Hand-over note after the customer visit

The customer supplies motion parts to machine builders, who fit them into small assembly and test machines. It needs an electric rod linear actuator: a rod that pushes, lifts and positions. The builder's own guide takes all side load.

**What it must do**
- Stroke 300 mm, top speed 250 mm/s.
- Push or pull 74 N at speeds up to 50 mm/s.
- Lift 4 kg upright, and hold it when the power is cut.
- Repeat within 0.02 mm, with no more than 0.1 mm of lost motion.
- The rod may turn no more than 1.5 degrees each way, because grippers sit on it.

**What it must fit**
- Retracted, no more than 470 mm long, 40 mm wide and 85 mm high, leads included. Builders set these units side by side.
- No more than 1.6 kg, as some ride on another axis.
- Rod end: M5 female thread, 10 mm deep.
- Front and rear faces: four M4 threads on a 25.5 mm square about the rod.
- Underside: M4 threads in two rows 23 mm apart, with 3 mm locating pins.
- Standard 4 mm slide-in position switches, reachable from either side.
- The motor unit must be exchangeable on a NEMA 11 flange: four M2.5 on a 23 mm square, 22 mm pilot, 5 mm shaft.
- Supply 24 V DC, no more than 46 W. The control box is a separate job and will follow our choice of motor.

**Where it works**
Indoors, dry, some dust, air up to 40 °C.

**Business**
About 5,000 a year. It is a mid-priced product: builders compare prices, but a unit that loses position costs them more than they save. Our shop machines and assembles small mechanisms. It doesn't wind motors or make precision screws, and any casting or moulding tool has to pay for itself at this volume.

The designer's answer:

**What the loads ask for**

The worst steady load is 74 N either way along the rod. An upright 4 kg load weighs 39 N and must stay put without power. I let the motor reach 115 N for acceleration and size the load path for that. Side load belongs to the builder's guide: at full reach the middles of the front bushing and the piston's guide shoes are only about 40 mm apart.

**Where the motor goes**

In line, the 389.5 mm body, the 10.5 mm of rod end and a 106.5 mm motor unit come to 506.5 mm without a coupling. The limit is 470. So the motor lies on top, facing rearward, and a belt joins the two shafts behind the body. Length falls to 421 mm.

The shafts are 32 mm apart. That suits a 104 mm belt on two 20-tooth pulleys of 2 mm pitch: 2 × 32 + 40 = 104. The motor then clears the body by 1.7 mm. The next shorter belt, 102 mm, would leave 0.7 mm, of which the tensioning slide takes 0.5.

**Turning into pushing**

A plain screw is cheaper. With 5 mm lead and a friction of 0.15 it is about 60% efficient, so 74 N needs 74 × 5 / (2π × 0.6) = 98 N mm. At that lead it would not lock itself either, and its wear adds lost motion. A bought 8 × 5 ball screw at 85% needs 69 N mm, and 108 N mm at 115 N. At 250 mm/s it turns at 3,000 rpm.

With the rod retracted, some 325 mm of screw stands free ahead of the nut. On its 6.4 mm root, a free end would whirl near 2,600 rpm. A stainless holder on the tip therefore carries a split acetal ring that runs in the hollow rod.

**Motor and belt**

A brushless servo keeps its torque better at speed but costs more. Full push is needed only to 600 rpm, where a stepper is strong. I take a 28 mm two-phase stepper in closed loop, counted on for 0.07 N m running and 0.11 at most. No reducer is needed. The belt carries 108 / 6.37 = 17 N at most. A third bearing beside the motor pulley takes its pull.

A 200-line wheel on the motor shaft gives 800 counts a turn, or 5 / 800 = 0.006 mm.

**Holding 4 kg in the dark**

With the rod's own 0.3 kg, the load puts 42 × 5 / 2π = 33 N mm on the screw. Three springs of 4.5 N clamp a friction disc on both faces: 13.5 × 0.35 × 2 × 7.5 = 71 N mm. Friction could fall to 0.17 before it slips. A 3 W coil releases it across a 0.12 mm gap.

A brake on the screw would still hold if the belt broke. It would also use most of the length I have left, and would not come away with the motor unit. I put it on the motor shaft, where a belt that breaks or is taken off for service lets an upright load fall, perhaps on someone. So the manual, and a warning laser-marked through the paint on the rear of the box plate, tell builders to prop such a load before the belt comes off, and to guard the space beneath it in case the belt breaks. This hazard stays open: the customer has yet to be asked whether builders can guard it, and if not, the screw needs its own brake.

**Keeping lost motion out**

Two 696 bearings take thrust both ways. Clamped flush, such a pair keeps an estimated 0.06 mm or more of end play; with 0.03 in the ball nut and 0.023 in the belt, that already exceeds the 0.1 allowed. A shim between the outer rings, picked for each pair, removes it. The screw's spigot is pinned and bonded in a steel connecting shaft, which carries bearings and pulley.

**A round rod that doesn't turn**

A square or splined rod would need a shaped seal and bushing. I keep the rod round, a 16 mm chromed stainless tube in a bronze bushing with a rubber lip seal. Two acetal shoes on the aluminium piston slide on flats 23 mm apart inside the body. Their flats are milled after moulding, since their 0.07 mm of play sets the rod's turning.

Urethane bumpers end the travel 2 mm beyond each end of the stroke.

**One profile for body, feet and switches**

A tube between end plates would need separate feet and switch rails. An extrusion in 6063-T6 carries both along its whole length. It is broached for the shoes and bored at each end. A magnet ring on the piston works the switches.

**How the rest is made**

- Belt box, its plate and both motor caps are die-cast in A380, with draft and with machined seats. Their complex pockets suit dies; whether these pay at 5,000 a year is not shown.
- Rod cover, piston, bearing holder, shafts and brake hub are turned, with related seats in one chucking where the shape allows it.
- The brake housing is bored from square aluminium profile.
- Armature and end plate are stamped and ground.
- Encoder cover, shoes, wear ring, bumpers and seal are moulded.
- Ball screw, stator, rotor, bearings, belt, pulleys, coil and code wheel are bought.

**Leads**

No wire moves with the rod. Motor and encoder leads leave the top and turn rearward; the brake's leaves one side and runs forward. Each grommet slides into an open slot, so leads are connected before the case closes.

**Assembly and service**

Screw, piston, rod and thrust bearings are built as one group and pushed in from the rear. The rod cover follows from the front and a retaining ring holds it. Then come belt box, finished motor unit, belt and plate.

The motor pulley has no flanges, so with the plate off and the motor slid down the belt comes off rearward. Four screws then free the motor unit. A replacement motor's shaft must be cut to 12.6 mm beyond its flange.

**Check against the brief**

- Stroke 300 mm: met, with 2 mm spare at each end.
- 74 N up to 50 mm/s: to be tested. The screw alone needs 69 N mm of the 70 counted on, which is a thin margin. Drag in belt, seal and bearings must be worked out first; if it takes more than is left, the stator must be stronger.
- 250 mm/s, and lifting 4 kg at speed: to be tested. 3,000 rpm is high for a stepper: its torque curve must show more than 42 × 5 / (2π × 0.85) = 39 N mm there, or the winding must change.
- Holding 4 kg: met by calculation, 71 against 33 N mm, while the belt is whole. Friction is to be confirmed on samples.
- Lost motion 0.1 mm: met by calculation, even at the loose limits. The nut has up to 0.03; 0.09 of tooth play at each pulley adds 0.18 × 5 / 40 = 0.023; the rod's turning adds up to 2.4 / 360 × 5 = 0.033, unless the builder's guide stops it. The sum is 0.03 + 0.023 + 0.033 = 0.086. A cheaper nut with up to 0.05 of play would bring it to 0.106, so I accept the higher price of the closer one. The encoder can't see any of it.
- Repeatability 0.02 mm: to be tested.
- Rod turning 1.5 degrees: met. It is 0.7 nominally and about 1.2 with shoe and bore at their loose limits.
- Size: met, 421 long of 470, 35.6 wide of 40 and 75.9 high of 85, leads included.
- Mass 1.6 kg: met. The design figure is 1.32 kg; a piece-by-piece estimate gives 1.37.
- Rod end, mounting faces, switches and motor flange: met, with M5 10 deep; M4 on 25.5 mm squares and in rows 23 mm apart, with a 3 mm pin hole and slot; 4.3 mm grooves on both sides; M2.5 on 23 mm, 22 mm pilot and 5 mm shaft, its length as noted above.
- 24 V, 46 W: missed by 0.5 W on paper. I allow 43 W for the motor and 3 W for the brake, and the encoder adds 5 × 0.1 = 0.5 W. The control box must hold the motor to 42.5 W, less its own losses; to be tested.
- Air at 40 °C: to be tested. I estimate about 77 °C at the encoder board, whose chips are chosen for 85. The sensor's 1.12 mm read gap also needs proving.
- Dry and dusty: one lip seal wipes the rod; dust resistance is to be tested. The unit is not waterproof.
- Price: not costed. Tool quotes have to be set against machining before dies are ordered.

design.py (build123d, millimetres) builds the pieces and their assembly, and ends with product, the parts list, where each made piece names the folder of its shop programs. Its other words: bodies: what moves as one, the first standing still; joins: how the copies of a body hold; joints: a tree, each at 0 in the pose drawn; after: joints that move first; flexible: thin and springy; stops: copies that meet at the end of a range; couples: gears, screws, belts and cables; springs: their two ends; cables: drawn only; order: each copy with the way it comes from, and how far; show: about six seconds of the product at work; stands: false if it is held, hung or bolted down; mounted: what a wall, door or bench holds; in_place: wound, tied or threaded where it sits; yearly: how many are made in a year; spec: the ratings, loads, sizes and flows of such a product; drives: what moves each axis; tools: tool points with their payload; unit: two parts of one bought reducer or screw; tolerances: datums, sizes and fits that matter, by piece. Part 1 of 2:

FILE: design.py
"""Electric rod actuator, size 16: 300 mm stroke, 8 x 5 ball screw, stepper motor with brake and encoder on top.

The rod points to -Y. Each piece is built along its own Z with its own Y upward.
"""

import math
from collections import namedtuple

from build123d import *


# ---------------------------------------------------------------- Axes, fits and threads
AXIS_Z = 18  # rod and screw, above the feet
CENTRES = 32  # screw to motor
MOTOR_Z = AXIS_Z + CENTRES
STROKE, SPARE, LEAD = 300, 2, 5  # the spare lies at each end
SLIP, PRESS, GRIP = 0.03, 0.04, 0.025  # off a located shaft; on a pressed one; on a pressed one of 5 mm or less
THREAD_IN, LEAD_IN, BREAK = 0.7, 0.5, 0.3  # chamfers
DRAFT_OUT, DRAFT_IN = 1.25, 3.5  # die castings
CAST_R, CAST_PLAY = 0.6, 0.5  # inside corners and slots of the castings
CENTRE_DEEP = 1.4  # a shaft's centre hole
DRAFT_MOULD = 1  # mouldings
PITCH = {2: 0.4, 2.5: 0.45, 3: 0.5, 4: 0.7, 5: 0.8, 6: 0.75, 12: 1, 13: 1, 20: 1}
CLEAR = {2: 2.2, 2.5: 2.7, 4: 4.5}
CAP_HEAD = {2: (3.8, 2, 1.5), 2.5: (4.5, 2.5, 2), 4: (7, 4, 3)}  # ISO 4762: across, high, key
Tap = namedtuple("Tap", "d deep drilled")
Bearing = namedtuple("Bearing", "bore inner shield outer wide")
B695, B696 = Bearing(5, 7.6, 10.6, 13, 4), Bearing(6, 8.9, 12.5, 15, 5)

# ---------------------------------------------------------------- Body
BODY_L = 389.5
TUBE_R, TUBE_AF = 16.3, 32
RIB_R, RIB_BLEND = 3.55, 0.8
MOUNT_SQUARE = 25.5
FOOT_IN, FOOT_OUT, FOOT_R = 8.5, 14.5, 0.8
LIP_X, LIP_TOP, LIP_BOTTOM = 17, -5, -11.4
SWITCH_X, SWITCH_Y, SWITCH_D, SWITCH_MOUTH = 15.1, -8.3, 4.3, 3.2  # takes a 4 mm slide-in auto switch
BORE_D, BORE_AF, BORE_R = 26, 23, 0.8  # broached to JS9; the flats guide the piston
RAMP_D, RAMP_L = 26.2, 1.7  # leads the piston's shoes in from the rear seat
SEAT_D = 28
RING_T, RING_GROOVE_D, RING_GROOVE_W = 1.2, 29.4, 1.3  # DIN 472, 28 x 1.2
FRONT_TAP, REAR_TAP = Tap(4, 7, 9), Tap(4, 9.5, 11.5)  # only the upper ribs are hollow: the lower ones take the feet's threads
FOOT_TAP, FOOT_ROWS, FOOT_HOLES_Y = Tap(4, 5.5, 6.6), 23, (15, 77, 372)
DOWEL_D, DOWEL_DEEP, DOWEL_SLOT_L, DOWEL_Y, DOWEL_SLOT_Y = 3, 3, 4, 46, 344  # 3 H9 locating hole and slot

# ---------------------------------------------------------------- Rod, its cover and its socket
ROD_D, ROD_BORE, ROD_GROUND = 16, 12, 15.92  # 0.02 of chrome a side brings it to 16 f8
ROD_TAP, ROD_RELIEF_D, RELIEF_W = Tap(13, 10, 0), 11.4, 2  # M13 x 1; six turns bear more than the hollow spigot
ROD_OUT = 10.5  # end face ahead of the body, at home
SOCKET_D, SOCKET_HEAD, SOCKET_AF, SOCKET_FLATS, SOCKET_CHAMFER = 15.6, 8, 14, 6, 1
SOCKET_L, SOCKET_TAP = 16.5, Tap(5, 10, 12.5)  # M5 rod end
COVER_Y, COVER_L, ROD_CLEAR_D = 4.7, 22.8, 16.6
SEAL_Z, SEAL_W, SEAL_D, SEAL_SQUEEZE = 1.3, 3.5, 21, 0.2
BUSH_Z, BUSH_L, BUSH_D = 6.3, 12, 19
BUMPER_L, BUMPER_D, BUMPER_FLANGE_D, BUMPER_FLANGE_T, BUMPER_SUNK = 6, 20.5, 22.4, 1.8, 3.5
BUMPER_SEAT_D, BUMPER_GROOVE_D, BUMPER_GROOVE_W = BUMPER_D + 0.1, BUMPER_FLANGE_D + 0.2, BUMPER_FLANGE_T + 0.1
BUMPER_OUT = BUMPER_L - BUMPER_SUNK

# ---------------------------------------------------------------- Piston and ball screw
PISTON_Y = COVER_Y + COVER_L + BUMPER_OUT + SPARE + STROKE
PISTON_L, PISTON_D, PISTON_COLLAR, PISTON_SPIGOT, PISTON_BORE = 33, 22.6, 17, 8, 8.6
LAND_D, LAND_AF = 20, 17.4
MAGNET_D, MAGNET_L = 22.4, 3
SHOE_L, SHOE_EDGE_X, SHOE_R, SHOE_CHAMFER = 10.5, 6, 1, 0.8
SHOE_PLAY = 0.07  # at each shoe's flat; it lets the rod turn 0.7 degrees each way
SHOE_FLAT_X, SHOE_STOCK, SHOE_BAND = BORE_AF / 2 - SHOE_PLAY, 0.2, 0.04  # the flat is moulded with stock, and milled to within the band either way
SHOE_ARC_PLAY, SHOE_END_PLAY = 0.1, 0.1  # at the faces that stay as moulded
PEG_D, PEG_L, PEG_Y, PEG_GRIP = 2, 1.4, 3.2, 0.1  # two pegs fix each shoe on the piston
FLAT_Z, FLAT_L = PISTON_COLLAR + MAGNET_L, SHOE_L + SHOE_END_PLAY
NUT_D, NUT_L, NOSE_L, NOSE_TAP = 15, 22.5, 6, Tap(12, 7.5, 9.5)  # round 8 x 5 ball nut, nose M12 x 1
NUT_Z, NUT_LOCK_Z = PISTON_L - NUT_L, 14
ROD_Y = SOCKET_HEAD - ROD_OUT
ROD_L = PISTON_Y - ROD_Y
SCREW_D, BALL_D, SCREW_END_D, SCREW_TIP_L, SCREW_SPIGOT_L = 8, 1.6, 5, 7.5, 10
SCREW_Y, SCREW_L = 19.5, 349.5  # the tip stays clear of socket and piston when a bumper gives
TIP_D, TIP_L, TIP_GROOVE_D = 10.4, 9, 8.8
WEAR_D, WEAR_BORE, WEAR_L, WEAR_SLIT = ROD_BORE - 0.1, TIP_GROOVE_D + 0.25, 4, 1  # it closes in a tight tube
TIP_GROOVE_W = WEAR_L + 0.2
TIP_GROOVE_Z = (TIP_L - TIP_GROOVE_W) / 2

# ---------------------------------------------------------------- Thrust bearings
HOLDER_Y = PISTON_Y + PISTON_L + SPARE + BUMPER_OUT
HOLDER_NIP = 0.04  # its shoulder stands proud of the body, so that the belt box clamps it
HOLDER_SUNK, HOLDER_L, HOLDER_PILOT_D, HOLDER_BORE = BODY_L - HOLDER_Y + HOLDER_NIP, 29, 24, 12.6
THRUST_Z = 13
THRUST_Y = HOLDER_Y + THRUST_Z
# A shim parts the outer rings while the nut draws the inner ones together: the pair is preloaded back to back, and has no end play
SHIM_T, SHIM_D = 0.1, B696.outer - 0.1  # picked for each pair: its gauged end play and 0.01 to 0.02 more
THRUST_SEAT_Z = THRUST_Z - SHIM_T / 2
STOPPER_Z = THRUST_Z + 2 * B696.wide
STOPPER_D, STOPPER_L, STOPPER_NOSE = 20, HOLDER_L - STOPPER_Z, 1  # M20 x 1
STOPPER_RELIEF_D, STOPPER_RELIEF_Z = 20.3, STOPPER_Z - 1
SPANNER_D, SPANNER_DEEP, SPANNER_R = 1.5, 3, 7.8
LINK_Y = SCREW_Y + SCREW_L  # connecting shaft
LINK_HEAD_D, LINK_HEAD_L, LINK_SHOULDER_D, LINK_BORE_L, LINK_THREAD_END = 10, 12.5, 8, SCREW_SPIGOT_L + 0.5, 28.5
LINK_SEAT_Z = THRUST_Y - LINK_Y
LOCK_NUT_Y, LOCK_NUT_H = HOLDER_Y + STOPPER_Z, 5.2
# The screw's spigot slides into the connecting shaft, is turned until the cross holes meet, and is bonded there.
PIN_D, PIN_GRIP, PIN_PLAY, LINK_PIN_Z = 2, 0.01, 0.1, SCREW_SPIGOT_L / 2  # the pin is tight in the shaft and passes freely through the screw

# ---------------------------------------------------------------- Belt box and plate
BOX_W, BOX_R, BOX_BOSS_L, BOX_L, PLATE_T = 35, 2.5, 6.5, 16.5, 4.5
BOX_H = BOX_W + CENTRES
BOX_WALL, BOX_FLOOR_Z, BOX_SEAT_Z, BOX_SEAT_D, BOX_LUG_R = 1.7, 9, 8, 7.6, 2.1  # the seats leave an M4 head more room than its hole leaves the shank
BOX_GROOVE_X, BOX_GROOVE_W = 16.3, 3.4  # the switch groove runs on through the boss
TENSION = 0.5  # the motor slides this far each way
PLATE_Y = BODY_L + BOX_L
PLATE_SCREW_X, NOTCH_W, NOTCH_DEEP = 14.7, 5.8, CAP_HEAD[2.5][1] + 0.2  # the heads lie under the rear mounting face
PLATE_TAP, PLATE_WALL, PLATE_LUG_R = Tap(2.5, 7, 8), 1.8, 4.4
PLATE_BOSS_D, PLATE_MOUNT_DEEP = BOX_SEAT_D - 0.2, 7  # four M4 in the rear face
RECESS_D, RECESS_DEEP = 18, 0.6  # over each pulley

# ---------------------------------------------------------------- Belt stage, 2GT
BELT_PITCH, TEETH, BELT_W, BELT_BACK, CORD_HEIGHT = 2, 20, 4, 0.63, 0.254
PULLEY_R = TEETH * BELT_PITCH / math.tau - CORD_HEIGHT
TOOTH_W, TOOTH_H, GROOVE_W, GROOVE_DEEP, TOOTH_TIP_R = 1.11, 0.75, 1.2, 0.76, 0.15  # the belt's tooth and the pulley's groove
SHAFT_D, SHAFT_FLAT, SHAFT_FLAT_L, SHAFT_END_Y = 5, 0.5, 5, 408.6
SLIDE_D, JOURNAL_D = SHAFT_D - 0.02, SHAFT_D + 0.006  # f7 where a hub slides on, m5 under a pressed bearing
# Each pulley is fixed on the bench, against the lock nut or a spacer, and passes through the box's floor.
# The screw's has both flanges; the motor's has none, so that the belt slides on to it from the rear.
HUB_D, HUB_L, PULLEY_FACE, FLANGE_D, FLANGE_T = 12, 5, 5, 16, 0.5
PULLEY_SCREW_Z, PULLEY_SCREW_TURNS = 3, (0, 90)  # the first set screw bears on the flat
PULLEY_Y = LOCK_NUT_Y + LOCK_NUT_H
BELT_Y = PULLEY_Y + HUB_L + FLANGE_T + (PULLEY_FACE - BELT_W) / 2
PULLEY_SPACER_D, PULLEY_SPACER_L = 7, 4
LINK_L = SHAFT_END_Y - LINK_Y

# ---------------------------------------------------------------- Motor: NEMA 11 frame, flange and shaft
FRAME, FRAME_R, MOTOR_SQUARE, PILOT_D, PILOT_L = 28, 1.5, 23, 22, 1.5
HOUSING_L, DRIVE_CAP_L, STACK_L, TAIL_CAP_L, HOOD_L = 42, 9, 30, 14.5, 11
MOTOR_FACE_Y = BODY_L + BOX_BOSS_L
HOUSING_Y = MOTOR_FACE_Y - HOUSING_L
DRIVE_CAP_Y = HOUSING_Y - DRIVE_CAP_L
STACK_Y = DRIVE_CAP_Y - STACK_L
HOOD_Y = STACK_Y - TAIL_CAP_L
STACK_FLAT, STACK_NOTCH_R, LUG_L, LUG_PLAY = 16.6, 2.5, 1.7, 0.25
TIE_SUNK, TIE_NOTCH, TIE_L = 2.6, 9, 60  # the notches round the screw heads are open at the corner
REGISTER_D, REGISTER_L, CAP_ROOM_D, CAP_BOSS_D, CAP_BORE = 24, 1.5, 23.4, 17, 9.6
TAIL_SEAT_Z, TAIL_FLOOR_Z, DRIVE_SEAT_Z, DRIVE_FLOOR_Z, CAP_SEAT_L = 10, 11.5, 9, 6.5, 5
SPIGOT_L, WAVE_T = 2.5, 0.5
POLES, STATOR_BORE, SLOT_D, POLE_W, POLE_TIP_T, POLE_GAP, END_TURN = 8, 16, 22.2, 2.6, 0.6, 1.4, 3.5
WIRING_OUT = END_TURN + 0.5
ROTOR_D, ROTOR_SEAT_D, ROTOR_MAGNET_L = 15.8, 6, 2
TAIL_BEARING_Y = STACK_Y - TAIL_SEAT_Z
DRIVE_BEARING_Y = DRIVE_CAP_Y + DRIVE_SEAT_Z - WAVE_T - B695.wide
SHAFT_Y, SHAFT_TAIL_D, SHAFT_TAIL_L = 297.6, 4, 7
SHAFT_L = SHAFT_END_Y - SHAFT_Y
ROTOR_SEAT = (TAIL_BEARING_Y + B695.wide - SHAFT_Y, DRIVE_BEARING_Y - SHAFT_Y)
JOURNAL_END = ROTOR_SEAT[1] + B695.wide

# ---------------------------------------------------------------- Brake
BRAKE_ROOM_L, TIE_TAP, FLANGE_TAP = 36, Tap(2.5, 10, 11.5), Tap(2.5, 6.5, 8)
BRAKE_D = 25
# Three springs of 4.5 N clamp both faces of a floating disc: 0.07 N m, over twice the rated 39 N at the rod.
# Hot and at 21.6 V the coil pulls 33 N across the gap, and still lifts the armature when the gap has worn to 0.24.
YOKE_L, YOKE_FLOOR, YOKE_BORE, YOKE_NOTCH_W, YOKE_NOTCH_DEEP = 22.5, 5, 17.2, 4, 5
YOKE_Y = HOUSING_Y + BRAKE_ROOM_L - YOKE_L
YOKE_DEEP, CORE_BACK = YOKE_L - YOKE_FLOOR, 0.05  # the core stands back from the rim: a residual gap, so that the armature can't stick
CORE_D, CORE_BORE, CORE_L, CORE_SPIGOT_D, CORE_SPIGOT_L, CORE_GRIP = 11, 5.6, YOKE_DEEP - CORE_BACK, 9, 4.5, 0.025
CORE_Y = YOKE_Y + CORE_BACK
COIL_L, COIL_PLAY, COIL_LUG_W = 17, 0.1, 3.6
COIL_Y = YOKE_Y + YOKE_DEEP - COIL_L
YOKE_SCREW_R, SINK_D, YOKE_TAP = 8.3, 4.5, Tap(2, 3.1, 3.7)
POLE_R, SLEEVE_TURN, POCKET_D, POCKET_DEEP, POLE_TAP = 10.5, 90, 2.4, 7.9, Tap(2, 4.2, 5)  # the springs and the end plate's screws lie in the yoke's rim
SPRING_D, SPRING_WIRE, SPRING_COILS, SPRING_FREE = 2.2, 0.35, 16, 11
AIR_GAP = 0.12  # the sleeves' length less armature and disc; it is gauged before the brake goes into its housing
SPRING_FITTED = POCKET_DEEP + AIR_GAP
ARMATURE_D, ARMATURE_T, ARMATURE_CORNER_R = 24.6, 1.8, 0.8  # the end plate has these too
DISC_D, DISC_T, DISC_RING_IN, DISC_RECESS, DISC_PLAY, DISC_CORNER_R = 17, 3, 13, 0.25, 0.15, 0.8
SLEEVE_D, SLEEVE_BORE, SLEEVE_PLAY, SLEEVE_L = 3.5, 2.1, 0.2, AIR_GAP + ARMATURE_T + DISC_T
ARMATURE_Y, DISC_Y = YOKE_Y - AIR_GAP - ARMATURE_T, YOKE_Y - SLEEVE_L
END_PLATE_Y, END_PLATE_BORE = DISC_Y - ARMATURE_T, 12
BRAKE_HUB_Y = DRIVE_BEARING_Y + B695.wide  # the brake's hub: a nose on the bearing, a collar, and a square that drives the disc
BRAKE_HUB_NOSE_D, BRAKE_HUB_NOSE_L, BRAKE_HUB_COLLAR_D, BRAKE_HUB_SQUARE_Z, BRAKE_HUB_L = 7.5, 4, 11, 8.7, 11.5
BRAKE_HUB_AF, BRAKE_HUB_CORNERS_D, BRAKE_HUB_CHAMFER, BRAKE_HUB_SCREW_Z = 7, 9, 0.8, (BRAKE_HUB_NOSE_L + BRAKE_HUB_SQUARE_Z) / 2
MOTOR_PULLEY_Y = HOUSING_Y + BRAKE_ROOM_L + B695.wide + PULLEY_SPACER_L
SHAFT_FLATS_Z = (BRAKE_HUB_Y + BRAKE_HUB_SCREW_Z - SHAFT_Y, MOTOR_PULLEY_Y + PULLEY_SCREW_Z - SHAFT_Y)
LINK_FLAT_Z = PULLEY_Y + PULLEY_SCREW_Z - LINK_Y

# ---------------------------------------------------------------- Encoder
HOOD_W, HOOD_R = 27, 1.5
HOOD_WALL, HOOD_INSIDE_R, HOOD_SCREW_Y, HOOD_SCREW_Z = 1.2, 0.8, 5, 2.7  # two screws on the far side
RIM_D, RIM_W, RIM_H, POST_X, POST_D, POST_H, POST_TAP = 24.5, 1.6, 1.2, 9.3, 4.9, 5.5, Tap(2, 4.8, 6)
EAR_W, EAR_T, EAR_H = 15, 4, 5  # takes the cover's screws
BOARD_W, BOARD_H, BOARD_T, BOARD_R = 24, 18, 1, 2
BOARD_Y = HOOD_Y - POST_H - BOARD_T
WHEEL_D, WHEEL_T, WHEEL_HUB_D, WHEEL_L, TRACK_R = 12.7, 0.5, 6.5, 4.5, 5.4  # 200 lines at 150 an inch
SENSOR_H, READ_GAP = 1.63, 1.12  # the AEDR-8300 above the board, and from its face to the wheel's track
WHEEL_Y = BOARD_Y + BOARD_T + SENSOR_H + READ_GAP
SOCKET_MOUTH, SOCKET_H, PLUG_OUT = 8, 1.9, 2  # JST SHL, which is low enough to lie under the wheel's rim

# ---------------------------------------------------------------- Leads; each ends in a slim in-line plug
Lead = namedtuple("Lead", "y root wall d rise bend run sleeve plug cores core_d")  # root: its face, from the motor's axis
ENCODER_LEAD = Lead(295.8, 13.4, 1.3, 4.3, 10.2, 5, 48, 8, 14, [(u, v) for u in (-0.75, 0, 0.75) for v in (-0.4, 0.4)], 0.7)
MOTOR_LEAD = Lead(309.5, 13.8, 2.7, 4.3, 5.2, 3.4, 28.5, 14.5, 27.5, [(u, v) for u in (-0.5, 0.5) for v in (-0.5, 0.5)], 0.9)
BRAKE_LEAD = Lead(YOKE_Y + YOKE_NOTCH_DEEP / 2, FRAME / 2, 1.6, 3, 2.5, 2, 30, 6, 12, [(-0.35, 0), (0.35, 0)], 0.6)  # on the far side
SHEATH_WALL, PLUG_SWELL, PLUG_MOUTH, BARB, BARB_L = 0.6, 0.2, 4, 0.35, 0.5
# Each lead is on its board or winding before the case closes: its grommet slides into an open slot
Slot = namedtuple("Slot", "long draft")
ENCODER_SLOT, MOTOR_SLOT, BRAKE_SLOT = Slot(HOOD_Y - ENCODER_LEAD.y, DRAFT_MOULD), Slot(STACK_Y - MOTOR_LEAD.y, DRAFT_IN), Slot(BRAKE_LEAD.y - HOUSING_Y, 0)
TONGUE_T = 1.1
TERMINAL_R, TERMINAL_D, TERMINAL_L, TERMINAL_TURNS = 9.7, 0.8, 1.5, (-55, -30, 55, 30)  # the winding's four pins, from the top
COIL_LUG_X = BRAKE_LEAD.root - BRAKE_LEAD.wall - BARB_L
POTTED_D, POTTED_L, POTTED_PLAY = 2.4, 3.2, 0.1  # the brake lead's end, which is potted in the coil's lug

BASE, TOP = (Align.CENTER, Align.CENTER, Align.MIN), (Align.CENTER, Align.CENTER, Align.MAX)
CUT = Mode.SUBTRACT


# ================================================================ Features
def square(pitch, y=0):
    """The corners of a square about (0, y)."""
    return [(u * pitch / 2, y + v * pitch / 2) for u, v in ((1, 1), (-1, 1), (-1, -1), (1, -1))]


def circle_of(r, count, first=0):
    """Evenly spaced points on a circle."""
    turns = [math.radians(first + k * 360 / count) for k in range(count)]
    return [(r * math.cos(a), r * math.sin(a)) for a in turns]


def slope(degrees):
    return math.tan(math.radians(degrees))


PORTS, TIES = square(MOUNT_SQUARE), square(MOTOR_SQUARE)
PLATE_SCREWS = [(x, y) for y in (0, CENTRES) for x in (-PLATE_SCREW_X, PLATE_SCREW_X)]
FOOT_HOLES = [(x, y) for y in FOOT_HOLES_Y for x in (-FOOT_ROWS / 2, FOOT_ROWS / 2)]
POCKETS, SLEEVES, YOKE_SCREWS = circle_of(POLE_R, 3, SLEEVE_TURN - 60), circle_of(POLE_R, 3, SLEEVE_TURN), circle_of(YOKE_SCREW_R, 3, 60)
PULLEY_SCREWS = [circle_of(HUB_D / 2, 1, 90 + turn)[0] for turn in PULLEY_SCREW_TURNS]
TERMINALS = [circle_of(TERMINAL_R, 1, 90 + turn)[0] for turn in TERMINAL_TURNS]
POSTS, SPANNER_HOLES, HOOD_SCREWS = circle_of(POST_X, 2), circle_of(SPANNER_R, 2), (-HOOD_SCREW_Y, HOOD_SCREW_Y)


def barrel(d, z0, z1, mode=Mode.ADD):
    """A round step about Z."""
    with Locations((0, 0, z0)):
        Cylinder(d / 2, z1 - z0, align=BASE, mode=mode)


def bore(d, z0, z1):
    barrel(d, z0, z1, CUT)


def neck(d, z0, z1):
    """A groove round the outside, down to d."""
    add(Solid.make_cylinder(d * 2, z1 - z0, Plane.XY.offset(z0)) - Solid.make_cylinder(d / 2, z1 - z0, Plane.XY.offset(z0)), mode=CUT)


def cone(d, z0, z1, draft, mode=Mode.ADD):
    """A drafted boss or core, d across at z0 and narrowing toward z1."""
    way = Plane((0, 0, z0), z_dir=(0, 0, z1 - z0))
    add(Solid.make_cone(d / 2, d / 2 - abs(z1 - z0) * slope(draft), abs(z1 - z0), way), mode=mode)


def ease(size, *rims):
    """Chamfers the round edges about Z that are given as (diameter, z)."""
    def wanted(e):
        return math.hypot(e.arc_center.X, e.arc_center.Y) < 1e-4 and any(abs(2 * e.radius - d) + abs(e.arc_center.Z - z) < 1e-4 for d, z in rims)
    chamfer(edges().filter_by(GeomType.CIRCLE).filter_by(wanted), size)


def on_face(points, z, out):
    """Places on a face at z that looks along +Z (out = 1) or -Z."""
    return Locations(*[Plane((x, y, z), x_dir=(1, 0, 0), z_dir=(0, 0, out)) for x, y in points])


def on_side(origin, out):
    return Locations(Plane(origin, z_dir=out))


def drilled(d, deep):
    Cylinder(d / 2, deep, align=TOP, mode=CUT)


def tapped(tap):
    drilled(tap.d, tap.deep)
    drilled(tap.d - PITCH[tap.d], tap.drilled)


def shaft_flat(z):
    """The flat for a set screw, on top of a 5 mm shaft."""
    with Locations((0, SHAFT_D / 2, z)):
        Box(SHAFT_D, 2 * SHAFT_FLAT, SHAFT_FLAT_L, mode=CUT)


def slot_outline(lead, slot):
    """The open slot that takes a lead's grommet: round at the origin, its mouth toward -Y."""
    r = lead.d / 2
    mouth = r + slot.long * slope(slot.draft)
    with BuildSketch() as outline:
        with BuildLine():
            Polyline((-r, 0), (-mouth, -slot.long), (mouth, -slot.long), (r, 0))
            ThreePointArc((r, 0), (0, r), (-r, 0))
        make_face()
    return outline.sketch


def lead_slot(lead, slot, out, deep):
    """That slot in the wall of the motor's case that looks along out, open at z = 0."""
    wall = Plane(Vector(out) * FRAME / 2 + Vector(0, 0, slot.long), x_dir=Vector(0, 0, 1).cross(Vector(out)), z_dir=out)
    return Solid.extrude((wall * slot_outline(lead, slot)).face(), Vector(out) * -deep)


def centre_hole(z):
    add(Solid.make_cone(0, CENTRE_DEEP * slope(30), CENTRE_DEEP, Plane.XY.offset(z - CENTRE_DEEP)), mode=CUT)


def corners(start, r):
    """The four corners of the motor's square beyond start, each rounded on its inner side."""
    with BuildSketch() as four:
        with Locations(*square(2 * start + FRAME / 2)):
            RectangleRounded(FRAME / 2, FRAME / 2, r)
    return four.sketch


# ================================================================ Body
def guide_section(inset=0, arc_inset=0, r=BORE_R):
    """The body's bore with its two flats, or what lies so far inside its flats and its arcs."""
    with BuildSketch() as guide:
        Circle(BORE_D / 2 - arc_inset)
        Rectangle(BORE_AF - 2 * inset, BORE_D, mode=Mode.INTERSECT)
        fillet(vertices().filter_by(lambda v: abs(abs(v.X) - BORE_AF / 2 + inset) < 1e-4), r)
    return guide.sketch


def body_section(stock=0):
    """The extrusion, with so much stock in its bore."""
    with BuildSketch() as section:
        Circle(TUBE_R)
        Rectangle(TUBE_AF, TUBE_AF, mode=Mode.INTERSECT)
        with Locations(*PORTS):
            Circle(RIB_R)
        side, step = TUBE_AF / 2, LIP_X - TUBE_AF / 2
        flank = [(side, LIP_TOP + step), (LIP_X, LIP_TOP), (LIP_X, LIP_BOTTOM), (side, LIP_BOTTOM - step), (FOOT_OUT, LIP_BOTTOM - step),
                 (FOOT_OUT, -AXIS_Z), (FOOT_IN, -AXIS_Z), (FOOT_IN, LIP_TOP + step)]
        Polygon(*flank[::-1], align=None)
        Polygon(*[(-x, y) for x, y in flank], align=None)
        fillet(vertices().filter_by(lambda v: v.Y > RIB_R and min(abs(v.X), v.Y) > 2 * RIB_R and abs(math.hypot(v.X, v.Y) - TUBE_R) < 1e-4), RIB_BLEND)
        fillet(vertices().filter_by(lambda v: v.Y < 1e-4 - AXIS_Z or abs(abs(v.X) - FOOT_IN) < 1e-4), FOOT_R)
        with Locations((SWITCH_X, SWITCH_Y), (-SWITCH_X, SWITCH_Y)):
            Circle(SWITCH_D / 2, mode=CUT)
        with Locations((LIP_X, SWITCH_Y), (-LIP_X, SWITCH_Y)):
            Rectangle(2 * (LIP_X - SWITCH_X), SWITCH_MOUTH, mode=CUT)
        add(guide_section(stock, stock), mode=CUT)
        with Locations(*[(x, y) for x, y in PORTS if y > 0]):
            Circle((FRONT_TAP.d - PITCH[FRONT_TAP.d]) / 2, mode=CUT)
    return section.sketch


def make_body():
    with BuildPart() as body:
        extrude(body_section(), BODY_L, dir=(0, 0, 1))
        bore(SEAT_D, 0, COVER_Y + COVER_L)
        bore(SEAT_D, HOLDER_Y, BODY_L)
        ease(BREAK, (SEAT_D, 0), (SEAT_D, BODY_L))
        cone(RAMP_D, HOLDER_Y, HOLDER_Y - RAMP_L, 45, CUT)
        bore(RING_GROOVE_D, COVER_Y - RING_GROOVE_W, COVER_Y)
        with on_face(PORTS, 0, -1):
            tapped(FRONT_TAP)
        with on_face(PORTS, BODY_L, 1):
            tapped(REAR_TAP)
        for x, y in FOOT_HOLES:
            with on_side((x, -AXIS_Z, y), (0, -1, 0)):
                tapped(FOOT_TAP)
        with on_side((FOOT_ROWS / 2, -AXIS_Z, DOWEL_Y), (0, -1, 0)):
            drilled(DOWEL_D, DOWEL_DEEP)
        with BuildSketch(Plane.XZ.offset(AXIS_Z)):
            with Locations((FOOT_ROWS / 2, DOWEL_SLOT_Y)):
                SlotOverall(DOWEL_SLOT_L, DOWEL_D, rotation=90)
        extrude(amount=-DOWEL_DEEP, mode=CUT)
    return body.part


# ================================================================ Rod guide
def make_rod_cover():
    outer, floor = SEAT_D - SLIP, COVER_L - BUMPER_SUNK
    with BuildPart() as cover:
        barrel(outer, 0, COVER_L)
        bore(ROD_CLEAR_D, 0, COVER_L)
        bore(BUSH_D, BUSH_Z, COVER_L)
        bore(BUMPER_SEAT_D, floor, COVER_L)
        bore(BUMPER_GROOVE_D, floor, floor + BUMPER_GROOVE_W)
        bore(SEAL_D, SEAL_Z, SEAL_Z + SEAL_W)
        ease(LEAD_IN, (outer, COVER_L), (BUMPER_SEAT_D, COVER_L), (BUSH_D, floor))
        ease(BREAK, (outer, 0), (ROD_CLEAR_D, 0))
    return cover.part


def make_bushing():
    outer = BUSH_D + PRESS
    with BuildPart() as bushing:
        barrel(outer, 0, BUSH_L)
        bore(ROD_D, 0, BUSH_L)
        ease(LEAD_IN, (outer, 0), (ROD_D, BUSH_L))
        ease(BREAK, (outer, BUSH_L), (ROD_D, 0))
    return bushing.part


def make_rod_seal():
    """A U-cup whose lips face outward and wipe the rod."""
    inner, outer, high = ROD_GROUND / 2, SEAL_D / 2, SEAL_W - 0.3
    middle, lip, heel, root = (inner + outer) / 2, 0.8, 0.2, 1.7
    with BuildPart() as seal:
        with BuildSketch(Plane.XZ):
            Polygon((inner - SEAL_SQUEEZE, 0), (inner - SEAL_SQUEEZE + lip, 0), (middle - heel, root), (middle + heel, root),
                    (outer + SEAL_SQUEEZE - lip, 0), (outer + SEAL_SQUEEZE, 0), (outer - heel, high), (inner + heel, high), align=None)
        revolve(axis=Axis.Z)
    return seal.part


def make_bumper():
    with BuildPart() as bumper:
        barrel(BUMPER_FLANGE_D, 0, BUMPER_FLANGE_T)
        cone(BUMPER_D, BUMPER_FLANGE_T, BUMPER_L, DRAFT_MOULD)
        cone(ROD_CLEAR_D + BUMPER_L * 2 * slope(DRAFT_MOULD), 0, BUMPER_L, DRAFT_MOULD, CUT)
        ease(LEAD_IN, (BUMPER_FLANGE_D, 0))
    return bumper.part


def make_retaining_ring():
    """DIN 472, 28 x 1.2, as it sits in its groove."""
    back, offset, lug_r, lug_d, eye_d, gap = 2.9, 0.6, 12.3, 4.8, 2, 4
    lugs = circle_of(lug_r, 1, -70) + circle_of(lug_r, 1, -110)
    with BuildPart() as ring:
        with BuildSketch():
            Circle(RING_GROOVE_D / 2)
            with Locations((0, -offset)):
                Circle(RING_GROOVE_D / 2 - back + offset, mode=CUT)
            with Locations(*lugs):
                Circle(lug_d / 2 - 0.1)
                Circle(eye_d / 2, mode=CUT)
            Rectangle(gap, SEAT_D, align=(Align.CENTER, Align.MAX), mode=CUT)
        extrude(amount=RING_T)
    return ring.part


# ================================================================ Rod and piston
def make_rod():
    with BuildPart() as rod:
        barrel(ROD_GROUND, 0, ROD_L)
        bore(ROD_BORE, 0, ROD_L)
        bore(ROD_TAP.d, 0, ROD_TAP.deep)
        bore(ROD_TAP.d, ROD_L - ROD_TAP.deep, ROD_L)
        ease(BREAK, (ROD_GROUND, 0), (ROD_GROUND, ROD_L))
    return rod.part


def make_socket():
    with BuildPart() as socket:
        barrel(SOCKET_D, 0, SOCKET_HEAD)
        barrel(ROD_TAP.d, SOCKET_HEAD, SOCKET_L)
        neck(ROD_RELIEF_D, SOCKET_HEAD, SOCKET_HEAD + RELIEF_W)
        ease(SOCKET_CHAMFER, (SOCKET_D, 0))
        ease(THREAD_IN, (ROD_TAP.d, SOCKET_L))
        with BuildSketch():
            Circle(SOCKET_D)
            Rectangle(SOCKET_AF, SOCKET_AF, mode=CUT)
        extrude(amount=SOCKET_FLATS, mode=CUT)
        with on_face([(0, 0)], 0, -1):
            tapped(SOCKET_TAP)
    return socket.part


def make_piston():
    with BuildPart() as piston:
        barrel(ROD_TAP.d, -PISTON_SPIGOT, 0)
        neck(ROD_RELIEF_D, -RELIEF_W, 0)
        barrel(PISTON_D, 0, PISTON_COLLAR)
        barrel(LAND_D, PISTON_COLLAR, PISTON_L)
        bore(PISTON_BORE, -PISTON_SPIGOT, PISTON_L)
        bore(NUT_D, NUT_Z, PISTON_L)
        with on_face([(0, 0)], NUT_Z, 1):
            tapped(NOSE_TAP)
        ease(THREAD_IN, (ROD_TAP.d, -PISTON_SPIGOT))
        ease(BREAK, (PISTON_D, 0), (PISTON_D, PISTON_COLLAR), (LAND_D, PISTON_L), (NUT_D, PISTON_L))
        with Locations((LAND_D / 2, 0, FLAT_Z), (-LAND_D / 2, 0, FLAT_Z)):
            Box(LAND_D - LAND_AF, LAND_D, FLAT_L, align=BASE, mode=CUT)
        with on_side((0, PISTON_D / 2, NUT_LOCK_Z), (0, 1, 0)):
            drilled(3, PISTON_D / 2)
        with Locations(*[Plane((0, y, FLAT_Z + FLAT_L / 2), z_dir=(1, 0, 0)) for y in (-PEG_Y, PEG_Y)]):
            Hole(PEG_D / 2, LAND_D)
    return piston.part


def shoe_inside():
    """The piston's land with its flats, which a shoe sits on."""
    with BuildSketch() as land:
        Circle(LAND_D / 2)
        Rectangle(LAND_AF, LAND_D, mode=Mode.INTERSECT)
    return land.sketch


def shoe_blank():
    """A shoe's share of the bore; both ends are drafted."""
    tip = BORE_D / 2
    lean = (tip - SHOE_EDGE_X) * slope(DRAFT_MOULD)
    with BuildPart() as blank:
        with BuildSketch(Plane.XZ):
            Polygon((SHOE_EDGE_X, 0), (tip, lean), (tip, SHOE_L - lean), (SHOE_EDGE_X, SHOE_L), align=None)
        extrude(amount=BORE_D, both=True)
    return blank.part


def shoe_moulding():
    """A shoe before its flat is milled, with two pegs and a lead-in at each end."""
    with BuildPart() as peg:
        barrel(PEG_D + PEG_GRIP, 0, PEG_L)
        ease(BREAK, (PEG_D + PEG_GRIP, PEG_L))
    with BuildPart() as shoe:
        extrude(guide_section(SHOE_PLAY - SHOE_STOCK, SHOE_ARC_PLAY, SHOE_R), SHOE_L, dir=(0, 0, 1))
        chamfer(edges().filter_by(Plane.XY), SHOE_CHAMFER)
        add(shoe_blank(), mode=Mode.INTERSECT)
        extrude(shoe_inside(), SHOE_L, mode=CUT)
        with Locations(*[Plane((LAND_AF / 2, y, SHOE_L / 2), z_dir=(-1, 0, 0)) for y in (-PEG_Y, PEG_Y)]):
            add(peg.part)
    return shoe.part


def make_rotation_stopper():
    """One of two acetal shoes: flat against the bore's flat, round against its arc."""
    with BuildPart() as shoe:
        add(shoe_moulding())
        split(bisect_by=Plane.YZ.offset(SHOE_FLAT_X), keep=Keep.BOTTOM)
    return shoe.part


def make_ring(outer, inner, length):
    with BuildPart() as ring:
        barrel(outer, 0, length)
        bore(inner, 0, length)
    return ring.part


def make_magnet():
    with BuildPart() as magnet:
        barrel(MAGNET_D, 0, MAGNET_L)
        bore(LAND_D + 0.1, 0, MAGNET_L)
        ease(BREAK, (LAND_D + 0.1, 0))
    return magnet.part


# ================================================================ Ball screw and its bearings
def make_ball_nut():
    outer = NUT_D - SLIP
    with BuildPart() as nut:
        barrel(NOSE_TAP.d, -NOSE_L, 0)
        barrel(outer, 0, NUT_L)
        bore(SCREW_D + 0.1, -NOSE_L, NUT_L)
        ease(LEAD_IN, (NOSE_TAP.d, -NOSE_L), (outer, 0))
        with Locations((0, 0, NUT_L)):  # spanner slots
            Box(NUT_D, 2, 1.5, align=TOP, mode=CUT)
    return nut.part


def make_ball_screw():
    """Rolled, right-handed. The track's run-out at both ends is left off."""
    tip, turns = SCREW_END_D + GRIP, int(SCREW_L // LEAD) - 1
    with BuildPart() as track:
        with BuildLine():
            Helix(LEAD, LEAD, SCREW_D / 2)
        with BuildSketch(Plane.XZ):
            with Locations((SCREW_D / 2 + 0.1, 0)):
                Circle(BALL_D / 2 + 0.1)
        sweep(is_frenet=True)
    with BuildPart() as screw:
        barrel(SCREW_D, 0, SCREW_L)
        barrel(tip, -SCREW_TIP_L, 0)
        barrel(SLIDE_D, SCREW_L, SCREW_L + SCREW_SPIGOT_L)
        ease(LEAD_IN, (tip, -SCREW_TIP_L), (SLIDE_D, SCREW_L + SCREW_SPIGOT_L))
        with Locations(Plane((0, 0, SCREW_L + LINK_PIN_Z), z_dir=(1, 0, 0))):
            Hole((PIN_D + PIN_PLAY) / 2, SCREW_D)
        with Locations(*[Location((0, 0, (SCREW_L - turns * LEAD) / 2 + k * LEAD), (0, 0, 90)) for k in range(turns)]):
            add(track.part, mode=CUT)
    return screw.part


def make_wear_ring_holder():
    with BuildPart() as holder:
        barrel(TIP_D, 0, TIP_L)
        neck(TIP_GROOVE_D, TIP_GROOVE_Z, TIP_GROOVE_Z + TIP_GROOVE_W)
        bore(SCREW_END_D, 0, TIP_L)
        ease(LEAD_IN, (TIP_D, 0))
        ease(BREAK, (TIP_D, TIP_L), (SCREW_END_D, TIP_L))
    return holder.part


def make_wear_ring():
    with BuildPart() as ring:
        barrel(WEAR_D, 0, WEAR_L)
        bore(WEAR_BORE, 0, WEAR_L)
        Box(WEAR_SLIT, WEAR_D, WEAR_L, align=(Align.CENTER, Align.MIN, Align.MIN), mode=CUT)
    return ring.part


def make_connecting_shaft():
    with BuildPart() as shaft:
        barrel(LINK_HEAD_D, 0, LINK_HEAD_L)
        barrel(LINK_SHOULDER_D, LINK_HEAD_L, LINK_SEAT_Z)
        barrel(B696.bore, LINK_SEAT_Z, LINK_THREAD_END)  # bearing seat, then M6 x 0.75
        barrel(SLIDE_D, LINK_THREAD_END, LINK_L)
        bore(SCREW_END_D, 0, LINK_BORE_L)
        ease(BREAK, (LINK_HEAD_D, 0), (LINK_HEAD_D, LINK_HEAD_L), (SCREW_END_D, 0), (B696.bore, LINK_THREAD_END), (SLIDE_D, LINK_L))
        shaft_flat(LINK_FLAT_Z)
        with Locations(Plane((0, 0, LINK_PIN_Z), z_dir=(1, 0, 0))):
            Hole((PIN_D - PIN_GRIP) / 2, LINK_HEAD_D)
    return shaft.part


def make_bearing_holder():
    outer, pilot, mouth = SEAT_D - SLIP, HOLDER_PILOT_D - SLIP, STOPPER_RELIEF_Z
    with BuildPart() as holder:
        barrel(outer, 0, HOLDER_SUNK)
        barrel(pilot, HOLDER_SUNK, HOLDER_L)
        bore(HOLDER_BORE, 0, HOLDER_L)
        bore(BUMPER_SEAT_D, 0, BUMPER_SUNK)
        bore(BUMPER_GROOVE_D, BUMPER_SUNK - BUMPER_GROOVE_W, BUMPER_SUNK)
        bore(B696.outer, THRUST_SEAT_Z, HOLDER_L)
        bore(STOPPER_D, mouth, HOLDER_L)
        bore(STOPPER_RELIEF_D, mouth, mouth + RELIEF_W)
        ease(LEAD_IN, (pilot, HOLDER_L), (BUMPER_SEAT_D, 0))
        ease(BREAK, (outer, 0), (outer, HOLDER_SUNK), (B696.outer, mouth))
    return holder.part


def make_bearing_stopper():
    with BuildPart() as stopper:
        barrel(B696.outer, 0, STOPPER_NOSE)
        barrel(STOPPER_D, STOPPER_NOSE, STOPPER_L)
        bore(HOLDER_BORE, 0, STOPPER_L)
        ease(THREAD_IN, (STOPPER_D, STOPPER_NOSE), (STOPPER_D, STOPPER_L))
        with on_face(SPANNER_HOLES, STOPPER_L, 1):
            drilled(SPANNER_D, SPANNER_DEEP)
    return stopper.part


def make_bearing_shim():
    return make_ring(SHIM_D, HOLDER_BORE, SHIM_T)


def make_inner_ring(b):
    with BuildPart() as ring:
        barrel(b.inner, 0, b.wide)
        bore(b.bore, 0, b.wide)
        ease(0.2, (b.bore, 0), (b.bore, b.wide))
    return ring.part


def make_outer_ring(b):
    """With its balls and both shields."""
    with BuildPart() as ring:
        barrel(b.outer, 0, b.wide)
        bore(b.inner + 0.1, 0, b.wide)
        bore(b.shield, 0, 0.3)
        bore(b.shield, b.wide - 0.3, b.wide)
        ease(0.2, (b.outer, 0), (b.outer, b.wide))
    return ring.part


# ================================================================ Belt box
def box_outline(inset=0, lugs=()):
    """The belt box seen from the rear, or the room in it, which goes round lugs given as (place, radius)."""
    with BuildSketch() as outline:
        with Locations((0, CENTRES / 2)):
            RectangleRounded(BOX_W - 2 * inset, BOX_H - 2 * inset, BOX_R - inset / 2)
        for place, r in lugs:
            with Locations(place):
                Circle(r, mode=CUT)
        if lugs:
            at_wall = vertices().filter_by(lambda v: max(abs(v.X), abs(v.Y - CENTRES / 2) - CENTRES / 2) > BOX_W / 2 - inset - 1e-4)
            fillet(at_wall.filter_by(lambda v: any(abs(math.dist((v.X, v.Y), p) - r) < 1e-4 for p, r in lugs)), 2 * CAST_R)
    return outline.sketch


def drafted(sketch, z0, z1, draft, mode=Mode.ADD):
    """The sketch at z0, narrowing toward z1."""
    for face in sketch.faces():
        face = Pos(0, 0, z0) * face
        face = face if face.normal_at().Z * (z1 - z0) > 0 else -face
        extrude(face, abs(z1 - z0), taper=draft, mode=mode)


def pocket(sketch, mouth, floor):
    """A cast pocket, drafted and rounded at its floor."""
    with BuildPart() as room:
        drafted(sketch, mouth, floor, DRAFT_IN)
        fillet(edges().filter_by_position(Axis.Z, floor - 1e-3, floor + 1e-3), CAST_R)
    return room.part


def belt_box_casting(stock=0):
    """The box before its seats and holes are cut, with stock on its rim and its front."""
    rim = BOX_L + stock
    with BuildSketch() as boss:
        RectangleRounded(BOX_W, BOX_W, BOX_R)
    with BuildSketch() as grooves:
        with Locations((BOX_GROOVE_X + BOX_GROOVE_W / 2, SWITCH_Y), (-BOX_GROOVE_X - BOX_GROOVE_W / 2, SWITCH_Y)):
            SlotCenterToCenter(BOX_GROOVE_W, BOX_GROOVE_W)
    with BuildSketch() as slots:
        with Locations((0, CENTRES)):
            SlotCenterToCenter(2 * TENSION, PILOT_D + CAST_PLAY, rotation=90)
        with Locations(*square(MOTOR_SQUARE, CENTRES)):
            SlotCenterToCenter(2 * TENSION, CLEAR[2.5] + CAST_PLAY, rotation=90)
    with BuildPart() as box:
        drafted(box_outline(), rim, BOX_BOSS_L, DRAFT_OUT)
        drafted(boss.sketch, rim, -stock, DRAFT_OUT)
        add(pocket(box_outline(BOX_WALL, [(p, BOX_LUG_R) for p in PLATE_SCREWS]), rim, BOX_FLOOR_Z), mode=CUT)
        drafted(grooves.sketch, -stock, BOX_BOSS_L, DRAFT_OUT, CUT)
        drafted(slots.sketch, BOX_BOSS_L, BOX_FLOOR_Z, DRAFT_IN, CUT)
    return box.part


def make_belt_box():
    with BuildPart() as box:
        add(belt_box_casting())
        bore(HOLDER_PILOT_D, 0, BOX_FLOOR_Z + 2 * CAST_R)
        ease(BREAK, (HOLDER_PILOT_D, 0))
        with on_face(PORTS, BOX_L, 1):
            drilled(CLEAR[4], BOX_L)
            drilled(BOX_SEAT_D, BOX_L - BOX_SEAT_Z)
        with on_face(PLATE_SCREWS, BOX_L, 1):
            tapped(PLATE_TAP)
    return box.part


def box_plate_casting():
    """The plate before it is drilled and tapped. Its four bosses locate it in the box."""
    with BuildSketch() as notches:
        with Locations(*[(math.copysign(PLATE_SCREW_X + NOTCH_W / 2, x), y) for x, y in PLATE_SCREWS]):
            SlotCenterToCenter(NOTCH_W, NOTCH_W)
    with BuildPart() as plate:
        drafted(box_outline(), 0, PLATE_T, DRAFT_OUT)
        add(pocket(box_outline(BOX_WALL, [(p, PLATE_LUG_R) for p in PLATE_SCREWS + PORTS]), 0, PLATE_T - PLATE_WALL), mode=CUT)
        drafted(notches.sketch, PLATE_T, PLATE_T - NOTCH_DEEP, DRAFT_IN, CUT)
        with Locations((0, 0), (0, CENTRES)):
            cone(RECESS_D, PLATE_T - PLATE_WALL, PLATE_T - PLATE_WALL + RECESS_DEEP, 45, CUT)
        with Locations(*PORTS):
            cone(PLATE_BOSS_D, 0, PLATE_T - PLATE_MOUNT_DEEP, 2 * DRAFT_OUT)
    return plate.part


def make_box_plate():
    with BuildPart() as plate:
        add(box_plate_casting())
        with on_face(PLATE_SCREWS, PLATE_T, 1):
            drilled(CLEAR[2.5], PLATE_T)
        with on_face(PORTS, PLATE_T, 1):
            drilled(4, PLATE_MOUNT_DEEP)
    return plate.part


# ================================================================ Belt stage
def pulley_teeth(length):
    with BuildPart() as teeth:
        with BuildSketch():
            Circle(PULLEY_R)
            with PolarLocations(PULLEY_R, TEETH):
                SlotOverall(2 * GROOVE_DEEP, GROOVE_W, mode=CUT)
        extrude(amount=length)
        fillet(edges().filter_by(Axis.Z).filter_by(lambda e: math.hypot(e.center().X, e.center().Y) > PULLEY_R - 1e-4), TOOTH_TIP_R)
    return teeth.part


def make_pulley(flanged=True):
    """2GT, 20 teeth; its hub has two M3 threads."""
    teeth_end = HUB_L + FLANGE_T + PULLEY_FACE
    end = teeth_end + FLANGE_T * flanged
    with BuildPart() as pulley:
        barrel(HUB_D, 0, HUB_L)
        add(Pos(0, 0, HUB_L) * pulley_teeth(teeth_end - HUB_L))
        if flanged:
            barrel(FLANGE_D, HUB_L, HUB_L + FLANGE_T)
            barrel(FLANGE_D, teeth_end, end)
        bore(SHAFT_D, 0, end)
        ease(BREAK, (HUB_D, 0), (SHAFT_D, 0), (SHAFT_D, end))
        for x, y in PULLEY_SCREWS:
            with on_side((x, y, PULLEY_SCREW_Z), (x, y, 0)):
                drilled(3, HUB_D / 2)
    return pulley.part


def make_motor_pulley():
    return make_pulley(flanged=False)


def make_pulley_spacer():
    return make_ring(PULLEY_SPACER_D, SHAFT_D + 0.1, PULLEY_SPACER_L)

def make_belt():
    wrap = [(x, y + (CENTRES if y > 0 else 0), math.degrees(math.atan2(y, x))) for x, y in circle_of(PULLEY_R, TEETH) if abs(y) > 1e-6]
    runs = [(x, y, 0) for x in (-PULLEY_R, PULLEY_R) for y in range(0, CENTRES + 1, BELT_PITCH)]
    with BuildPart() as belt:
        with BuildSketch():
            with Locations(*[Location((x, y), turn) for x, y, turn in wrap + runs]):
                SlotOverall(2 * TOOTH_H, TOOTH_W)
            with Locations((0, CENTRES / 2)):
                SlotCenterToCenter(CENTRES, 2 * PULLEY_R + BELT_BACK, rotation=90, mode=Mode.INTERSECT)
            with BuildSketch():
                with Locations((0, CENTRES / 2)):
                    SlotCenterToCenter(CENTRES, 2 * (PULLEY_R + BELT_BACK), rotation=90)
                    SlotCenterToCenter(CENTRES, 2 * PULLEY_R, rotation=90, mode=CUT)
        extrude(amount=BELT_W)
    return belt.part


# ================================================================ Motor
def cap_casting(length, seat_z, floor_z):
    """A motor cap from its stator face outward: four corner lugs, room for the end turns, and the bearing's boss."""
    with BuildSketch() as frame:
        RectangleRounded(FRAME, FRAME, FRAME_R)
    with BuildSketch() as cross:
        Rectangle(FRAME + 2, FRAME + 2)
        add(corners(STACK_FLAT / 2 + LUG_PLAY + LUG_L * slope(DRAFT_IN), STACK_NOTCH_R), mode=CUT)
    with BuildPart() as cap:
        drafted(frame.sketch, length, -LUG_L, DRAFT_OUT)
        drafted(cross.sketch, -LUG_L, 0, DRAFT_IN, CUT)
        cone(CAP_ROOM_D, 0, floor_z, DRAFT_IN, CUT)
        cone(CAP_BOSS_D, floor_z, seat_z - CAP_SEAT_L, DRAFT_IN)
        fillet(edges().filter_by_position(Axis.Z, floor_z - 1e-3, floor_z + 1e-3), CAST_R)
    return cap.part


def cap_seats(seat_z, length):
    """Register, bearing seat, shaft hole and tie screw holes, alike in both caps."""
    bore(REGISTER_D, 0, REGISTER_L)
    bore(B695.outer, 0, seat_z)
    bore(CAP_BORE, 0, length + SPIGOT_L)
    ease(BREAK, (REGISTER_D, 0), (B695.outer, seat_z - CAP_SEAT_L))
    with on_face(TIES, length, 1):
        drilled(CLEAR[2.5], length + LUG_L)


def make_drive_cap():
    with BuildPart() as cap:
        add(cap_casting(DRIVE_CAP_L, DRIVE_SEAT_Z, DRIVE_FLOOR_Z))
        barrel(BRAKE_D - SLIP, DRIVE_CAP_L, DRIVE_CAP_L + SPIGOT_L)
        ease(BREAK, (BRAKE_D - SLIP, DRIVE_CAP_L + SPIGOT_L))
        cap_seats(DRIVE_SEAT_Z, DRIVE_CAP_L)
    return cap.part


def tail_cap_casting():
    """With a rim and an ear for the encoder's cover, two posts for its board, and the motor lead's slot."""
    with BuildSketch() as ear:
        with Locations(((EAR_T - RIM_D) / 2, 0)):
            RectangleRounded(EAR_T, EAR_W, 1)
    with BuildPart() as cap:
        add(cap_casting(TAIL_CAP_L, TAIL_SEAT_Z, TAIL_FLOOR_Z))
        cone(RIM_D - 0.1, TAIL_CAP_L, TAIL_CAP_L + RIM_H, DRAFT_IN)
        cone(RIM_D - 2 * RIM_W, TAIL_CAP_L + RIM_H, TAIL_CAP_L, DRAFT_IN, CUT)
        drafted(ear.sketch, TAIL_CAP_L, TAIL_CAP_L + EAR_H, DRAFT_OUT)
        with Locations(*POSTS):
            cone(POST_D, TAIL_CAP_L, TAIL_CAP_L + POST_H, 2 * DRAFT_OUT)
        add(lead_slot(MOTOR_LEAD, MOTOR_SLOT, (0, 1, 0), (FRAME - CAP_BOSS_D) / 2 - 1), mode=CUT)
    return cap.part


def make_tail_cap():
    with BuildPart() as cap:
        add(tail_cap_casting())
        cap_seats(TAIL_SEAT_Z, TAIL_CAP_L)
        extrude(Pos(0, 0, TAIL_CAP_L) * corners(TIE_NOTCH, STACK_NOTCH_R), TIE_SUNK, dir=(0, 0, -1), mode=CUT)
        with on_face(POSTS, TAIL_CAP_L + POST_H, 1):
            tapped(POST_TAP)
        for y in HOOD_SCREWS:
            with on_side((-RIM_D / 2, y, TAIL_CAP_L + HOOD_SCREW_Z), (-1, 0, 0)):
                drilled(2, EAR_T)
    return cap.part


def make_stator():
    """The laminated stack: eight poles, notched corners, and a register at each end."""
    with BuildPart() as stator:
        with BuildSketch():
            Rectangle(FRAME, FRAME)
            add(corners(STACK_FLAT / 2, STACK_NOTCH_R), mode=CUT)
        extrude(amount=STACK_L)
        barrel(REGISTER_D - SLIP, 0.2 - REGISTER_L, STACK_L + REGISTER_L - 0.2)
        with BuildSketch():
            Circle(SLOT_D / 2)
            Circle(STATOR_BORE / 2 + POLE_TIP_T, mode=CUT)
            with PolarLocations(SLOT_D / 2, POLES):
                Rectangle(SLOT_D / 2, POLE_W, mode=CUT)
            with PolarLocations(STATOR_BORE / 2, POLES, 180 / POLES):
                Rectangle(4 * POLE_TIP_T, POLE_GAP)
            Circle(STATOR_BORE / 2)
        extrude(amount=2 * STACK_L, both=True, mode=CUT)
    return stator.part


def make_winding():
    """A coil round each pole, the ring that joins them into two phases, and the pins that the lead is soldered to."""
    inner, outer, build = STATOR_BORE / 2 + POLE_TIP_T + 0.1, SLOT_D / 2 - 0.6, 1.8
    with BuildPart() as winding:
        for k in range(POLES):
            radial = Plane.YZ.rotated((0, 0, k * 360 / POLES))
            with BuildSketch(Plane(radial.z_dir * inner + Vector(0, 0, STACK_L / 2), radial.x_dir, radial.z_dir)):
                RectangleRounded(POLE_W + 2 * build, STACK_L + 2 * END_TURN, build)
                Rectangle(POLE_W + 0.1, STACK_L + 2 * REGISTER_L, mode=CUT)
            extrude(amount=outer - inner)
        add(Pos(0, 0, -WIRING_OUT) * make_ring(2 * outer, 2 * inner + 0.4, 1))
        with Locations(*TERMINALS):
            barrel(TERMINAL_D, -WIRING_OUT - TERMINAL_L, -WIRING_OUT)
    return winding.part


def make_rotor():
    """Two toothed cups with a magnet between them."""
    with BuildPart() as rotor:
        barrel(ROTOR_D, 0, STACK_L)
        neck(ROTOR_D - 2, (STACK_L - ROTOR_MAGNET_L) / 2, (STACK_L + ROTOR_MAGNET_L) / 2)
        bore(ROTOR_SEAT_D + SLIP, 0, STACK_L)
    return rotor.part


def make_wave_washer():
    """Pressed from 1.2 high, and drawn without its waves."""
    return make_ring(B695.outer - 0.5, B695.shield - 0.5, WAVE_T)


def make_motor_shaft():
    tail = SHAFT_TAIL_D + GRIP
    with BuildPart() as shaft:
        barrel(tail, 0, SHAFT_TAIL_L)
        barrel(JOURNAL_D, SHAFT_TAIL_L, JOURNAL_END)
        barrel(ROTOR_SEAT_D, *ROTOR_SEAT)
        barrel(SLIDE_D, JOURNAL_END, SHAFT_L)
        ease(BREAK, (tail, 0), (JOURNAL_D, SHAFT_TAIL_L), (SLIDE_D, SHAFT_L))
        for z in SHAFT_FLATS_Z:
            shaft_flat(z)
        centre_hole(SHAFT_L)
    return shaft.part


# ================================================================ Brake
def make_brake_housing():
    end = HOUSING_L + PILOT_L
    with BuildPart() as housing:
        with BuildSketch():
            RectangleRounded(FRAME, FRAME, FRAME_R)
        extrude(amount=HOUSING_L)
        barrel(PILOT_D - SLIP, HOUSING_L, end)
        bore(CAP_BORE, 0, end)
        bore(B695.outer, 0, BRAKE_ROOM_L + B695.wide)
        bore(BRAKE_D, 0, BRAKE_ROOM_L)
        ease(BREAK, (BRAKE_D, 0), (B695.outer, BRAKE_ROOM_L), (PILOT_D - SLIP, end))
        with on_face(TIES, 0, -1):
            tapped(TIE_TAP)
        with on_face(TIES, HOUSING_L, 1):
            tapped(FLANGE_TAP)
        with on_face(YOKE_SCREWS, end, 1):
            CounterSinkHole(CLEAR[2] / 2, SINK_D / 2, end - BRAKE_ROOM_L, 90)
        add(lead_slot(BRAKE_LEAD, BRAKE_SLOT, (1, 0, 0), FRAME / 2), mode=CUT)
    return housing.part


def make_brake_yoke():
    """A cup whose rim is the magnet's outer pole; it seats the springs and carries the end plate."""
    outer = BRAKE_D - SLIP
    with BuildPart() as yoke:
        barrel(outer, 0, YOKE_L)
        bore(YOKE_BORE, 0, YOKE_DEEP)
        bore(CORE_SPIGOT_D, 0, YOKE_L)
        ease(LEAD_IN, (outer, YOKE_L))
        ease(BREAK, (CORE_SPIGOT_D, YOKE_DEEP))
        Box(BRAKE_D, YOKE_NOTCH_W, YOKE_NOTCH_DEEP, align=(Align.MIN, Align.CENTER, Align.MIN), mode=CUT)  # takes the coil's lug
        with on_face(POCKETS, 0, -1):
            drilled(POCKET_D, POCKET_DEEP)
        with on_face(SLEEVES, 0, -1):
            tapped(POLE_TAP)
        with on_face(YOKE_SCREWS, YOKE_L, 1):
            tapped(YOKE_TAP)
    return yoke.part


def make_brake_core():
    """The inner pole."""
    spigot, end = CORE_SPIGOT_D + CORE_GRIP, CORE_L + CORE_SPIGOT_L
    with BuildPart() as core:
        barrel(CORE_D, 0, CORE_L)
        barrel(spigot, CORE_L, end)
        bore(CORE_BORE, 0, end)
        ease(BREAK, (spigot, end), (CORE_D, 0))
    return core.part


def make_brake_coil():
    """The lead's end, its joints and the suppressor are potted in its lug."""
    with BuildPart() as coil:
        barrel(YOKE_BORE - 2 * COIL_PLAY, 0, COIL_L)
        with Locations((0, 0, BRAKE_LEAD.y - COIL_Y)):
            Box(COIL_LUG_X, COIL_LUG_W, COIL_LUG_W, align=(Align.MIN, Align.CENTER, Align.CENTER))
        bore(CORE_D + 2 * COIL_PLAY, 0, COIL_L)
        with on_side((COIL_LUG_X, 0, BRAKE_LEAD.y - COIL_Y), (1, 0, 0)):
            drilled(POTTED_D + POTTED_PLAY, POTTED_L)
    return coil.part


def brake_plate(hole, notch):
    """A steel disc with a notch at each sleeve."""
    with BuildPart() as plate:
        with BuildSketch():
            Circle(ARMATURE_D / 2)
            with PolarLocations(POLE_R + notch / 2, len(SLEEVES), SLEEVE_TURN):
                SlotCenterToCenter(notch, notch, mode=CUT)
            fillet(vertices().filter_by(lambda v: abs(math.hypot(v.X, v.Y) - ARMATURE_D / 2) < 1e-4 and abs(v.Y) > 1e-4), ARMATURE_CORNER_R)
            Circle(hole / 2, mode=CUT)
        extrude(amount=ARMATURE_T)
    return plate.part


def make_armature():
    """It slides on the sleeves, which reach past it even while the springs are slack."""
    return brake_plate(CORE_BORE, SLEEVE_D + SLEEVE_PLAY)


def make_end_plate():
    return brake_plate(END_PLATE_BORE, CLEAR[2])


def make_brake_sleeve():
    return make_ring(SLEEVE_D, SLEEVE_BORE, SLEEVE_L)


def make_brake_spring():
    return make_ring(SPRING_D, SPRING_D - 2 * SPRING_WIRE, SPRING_FITTED)
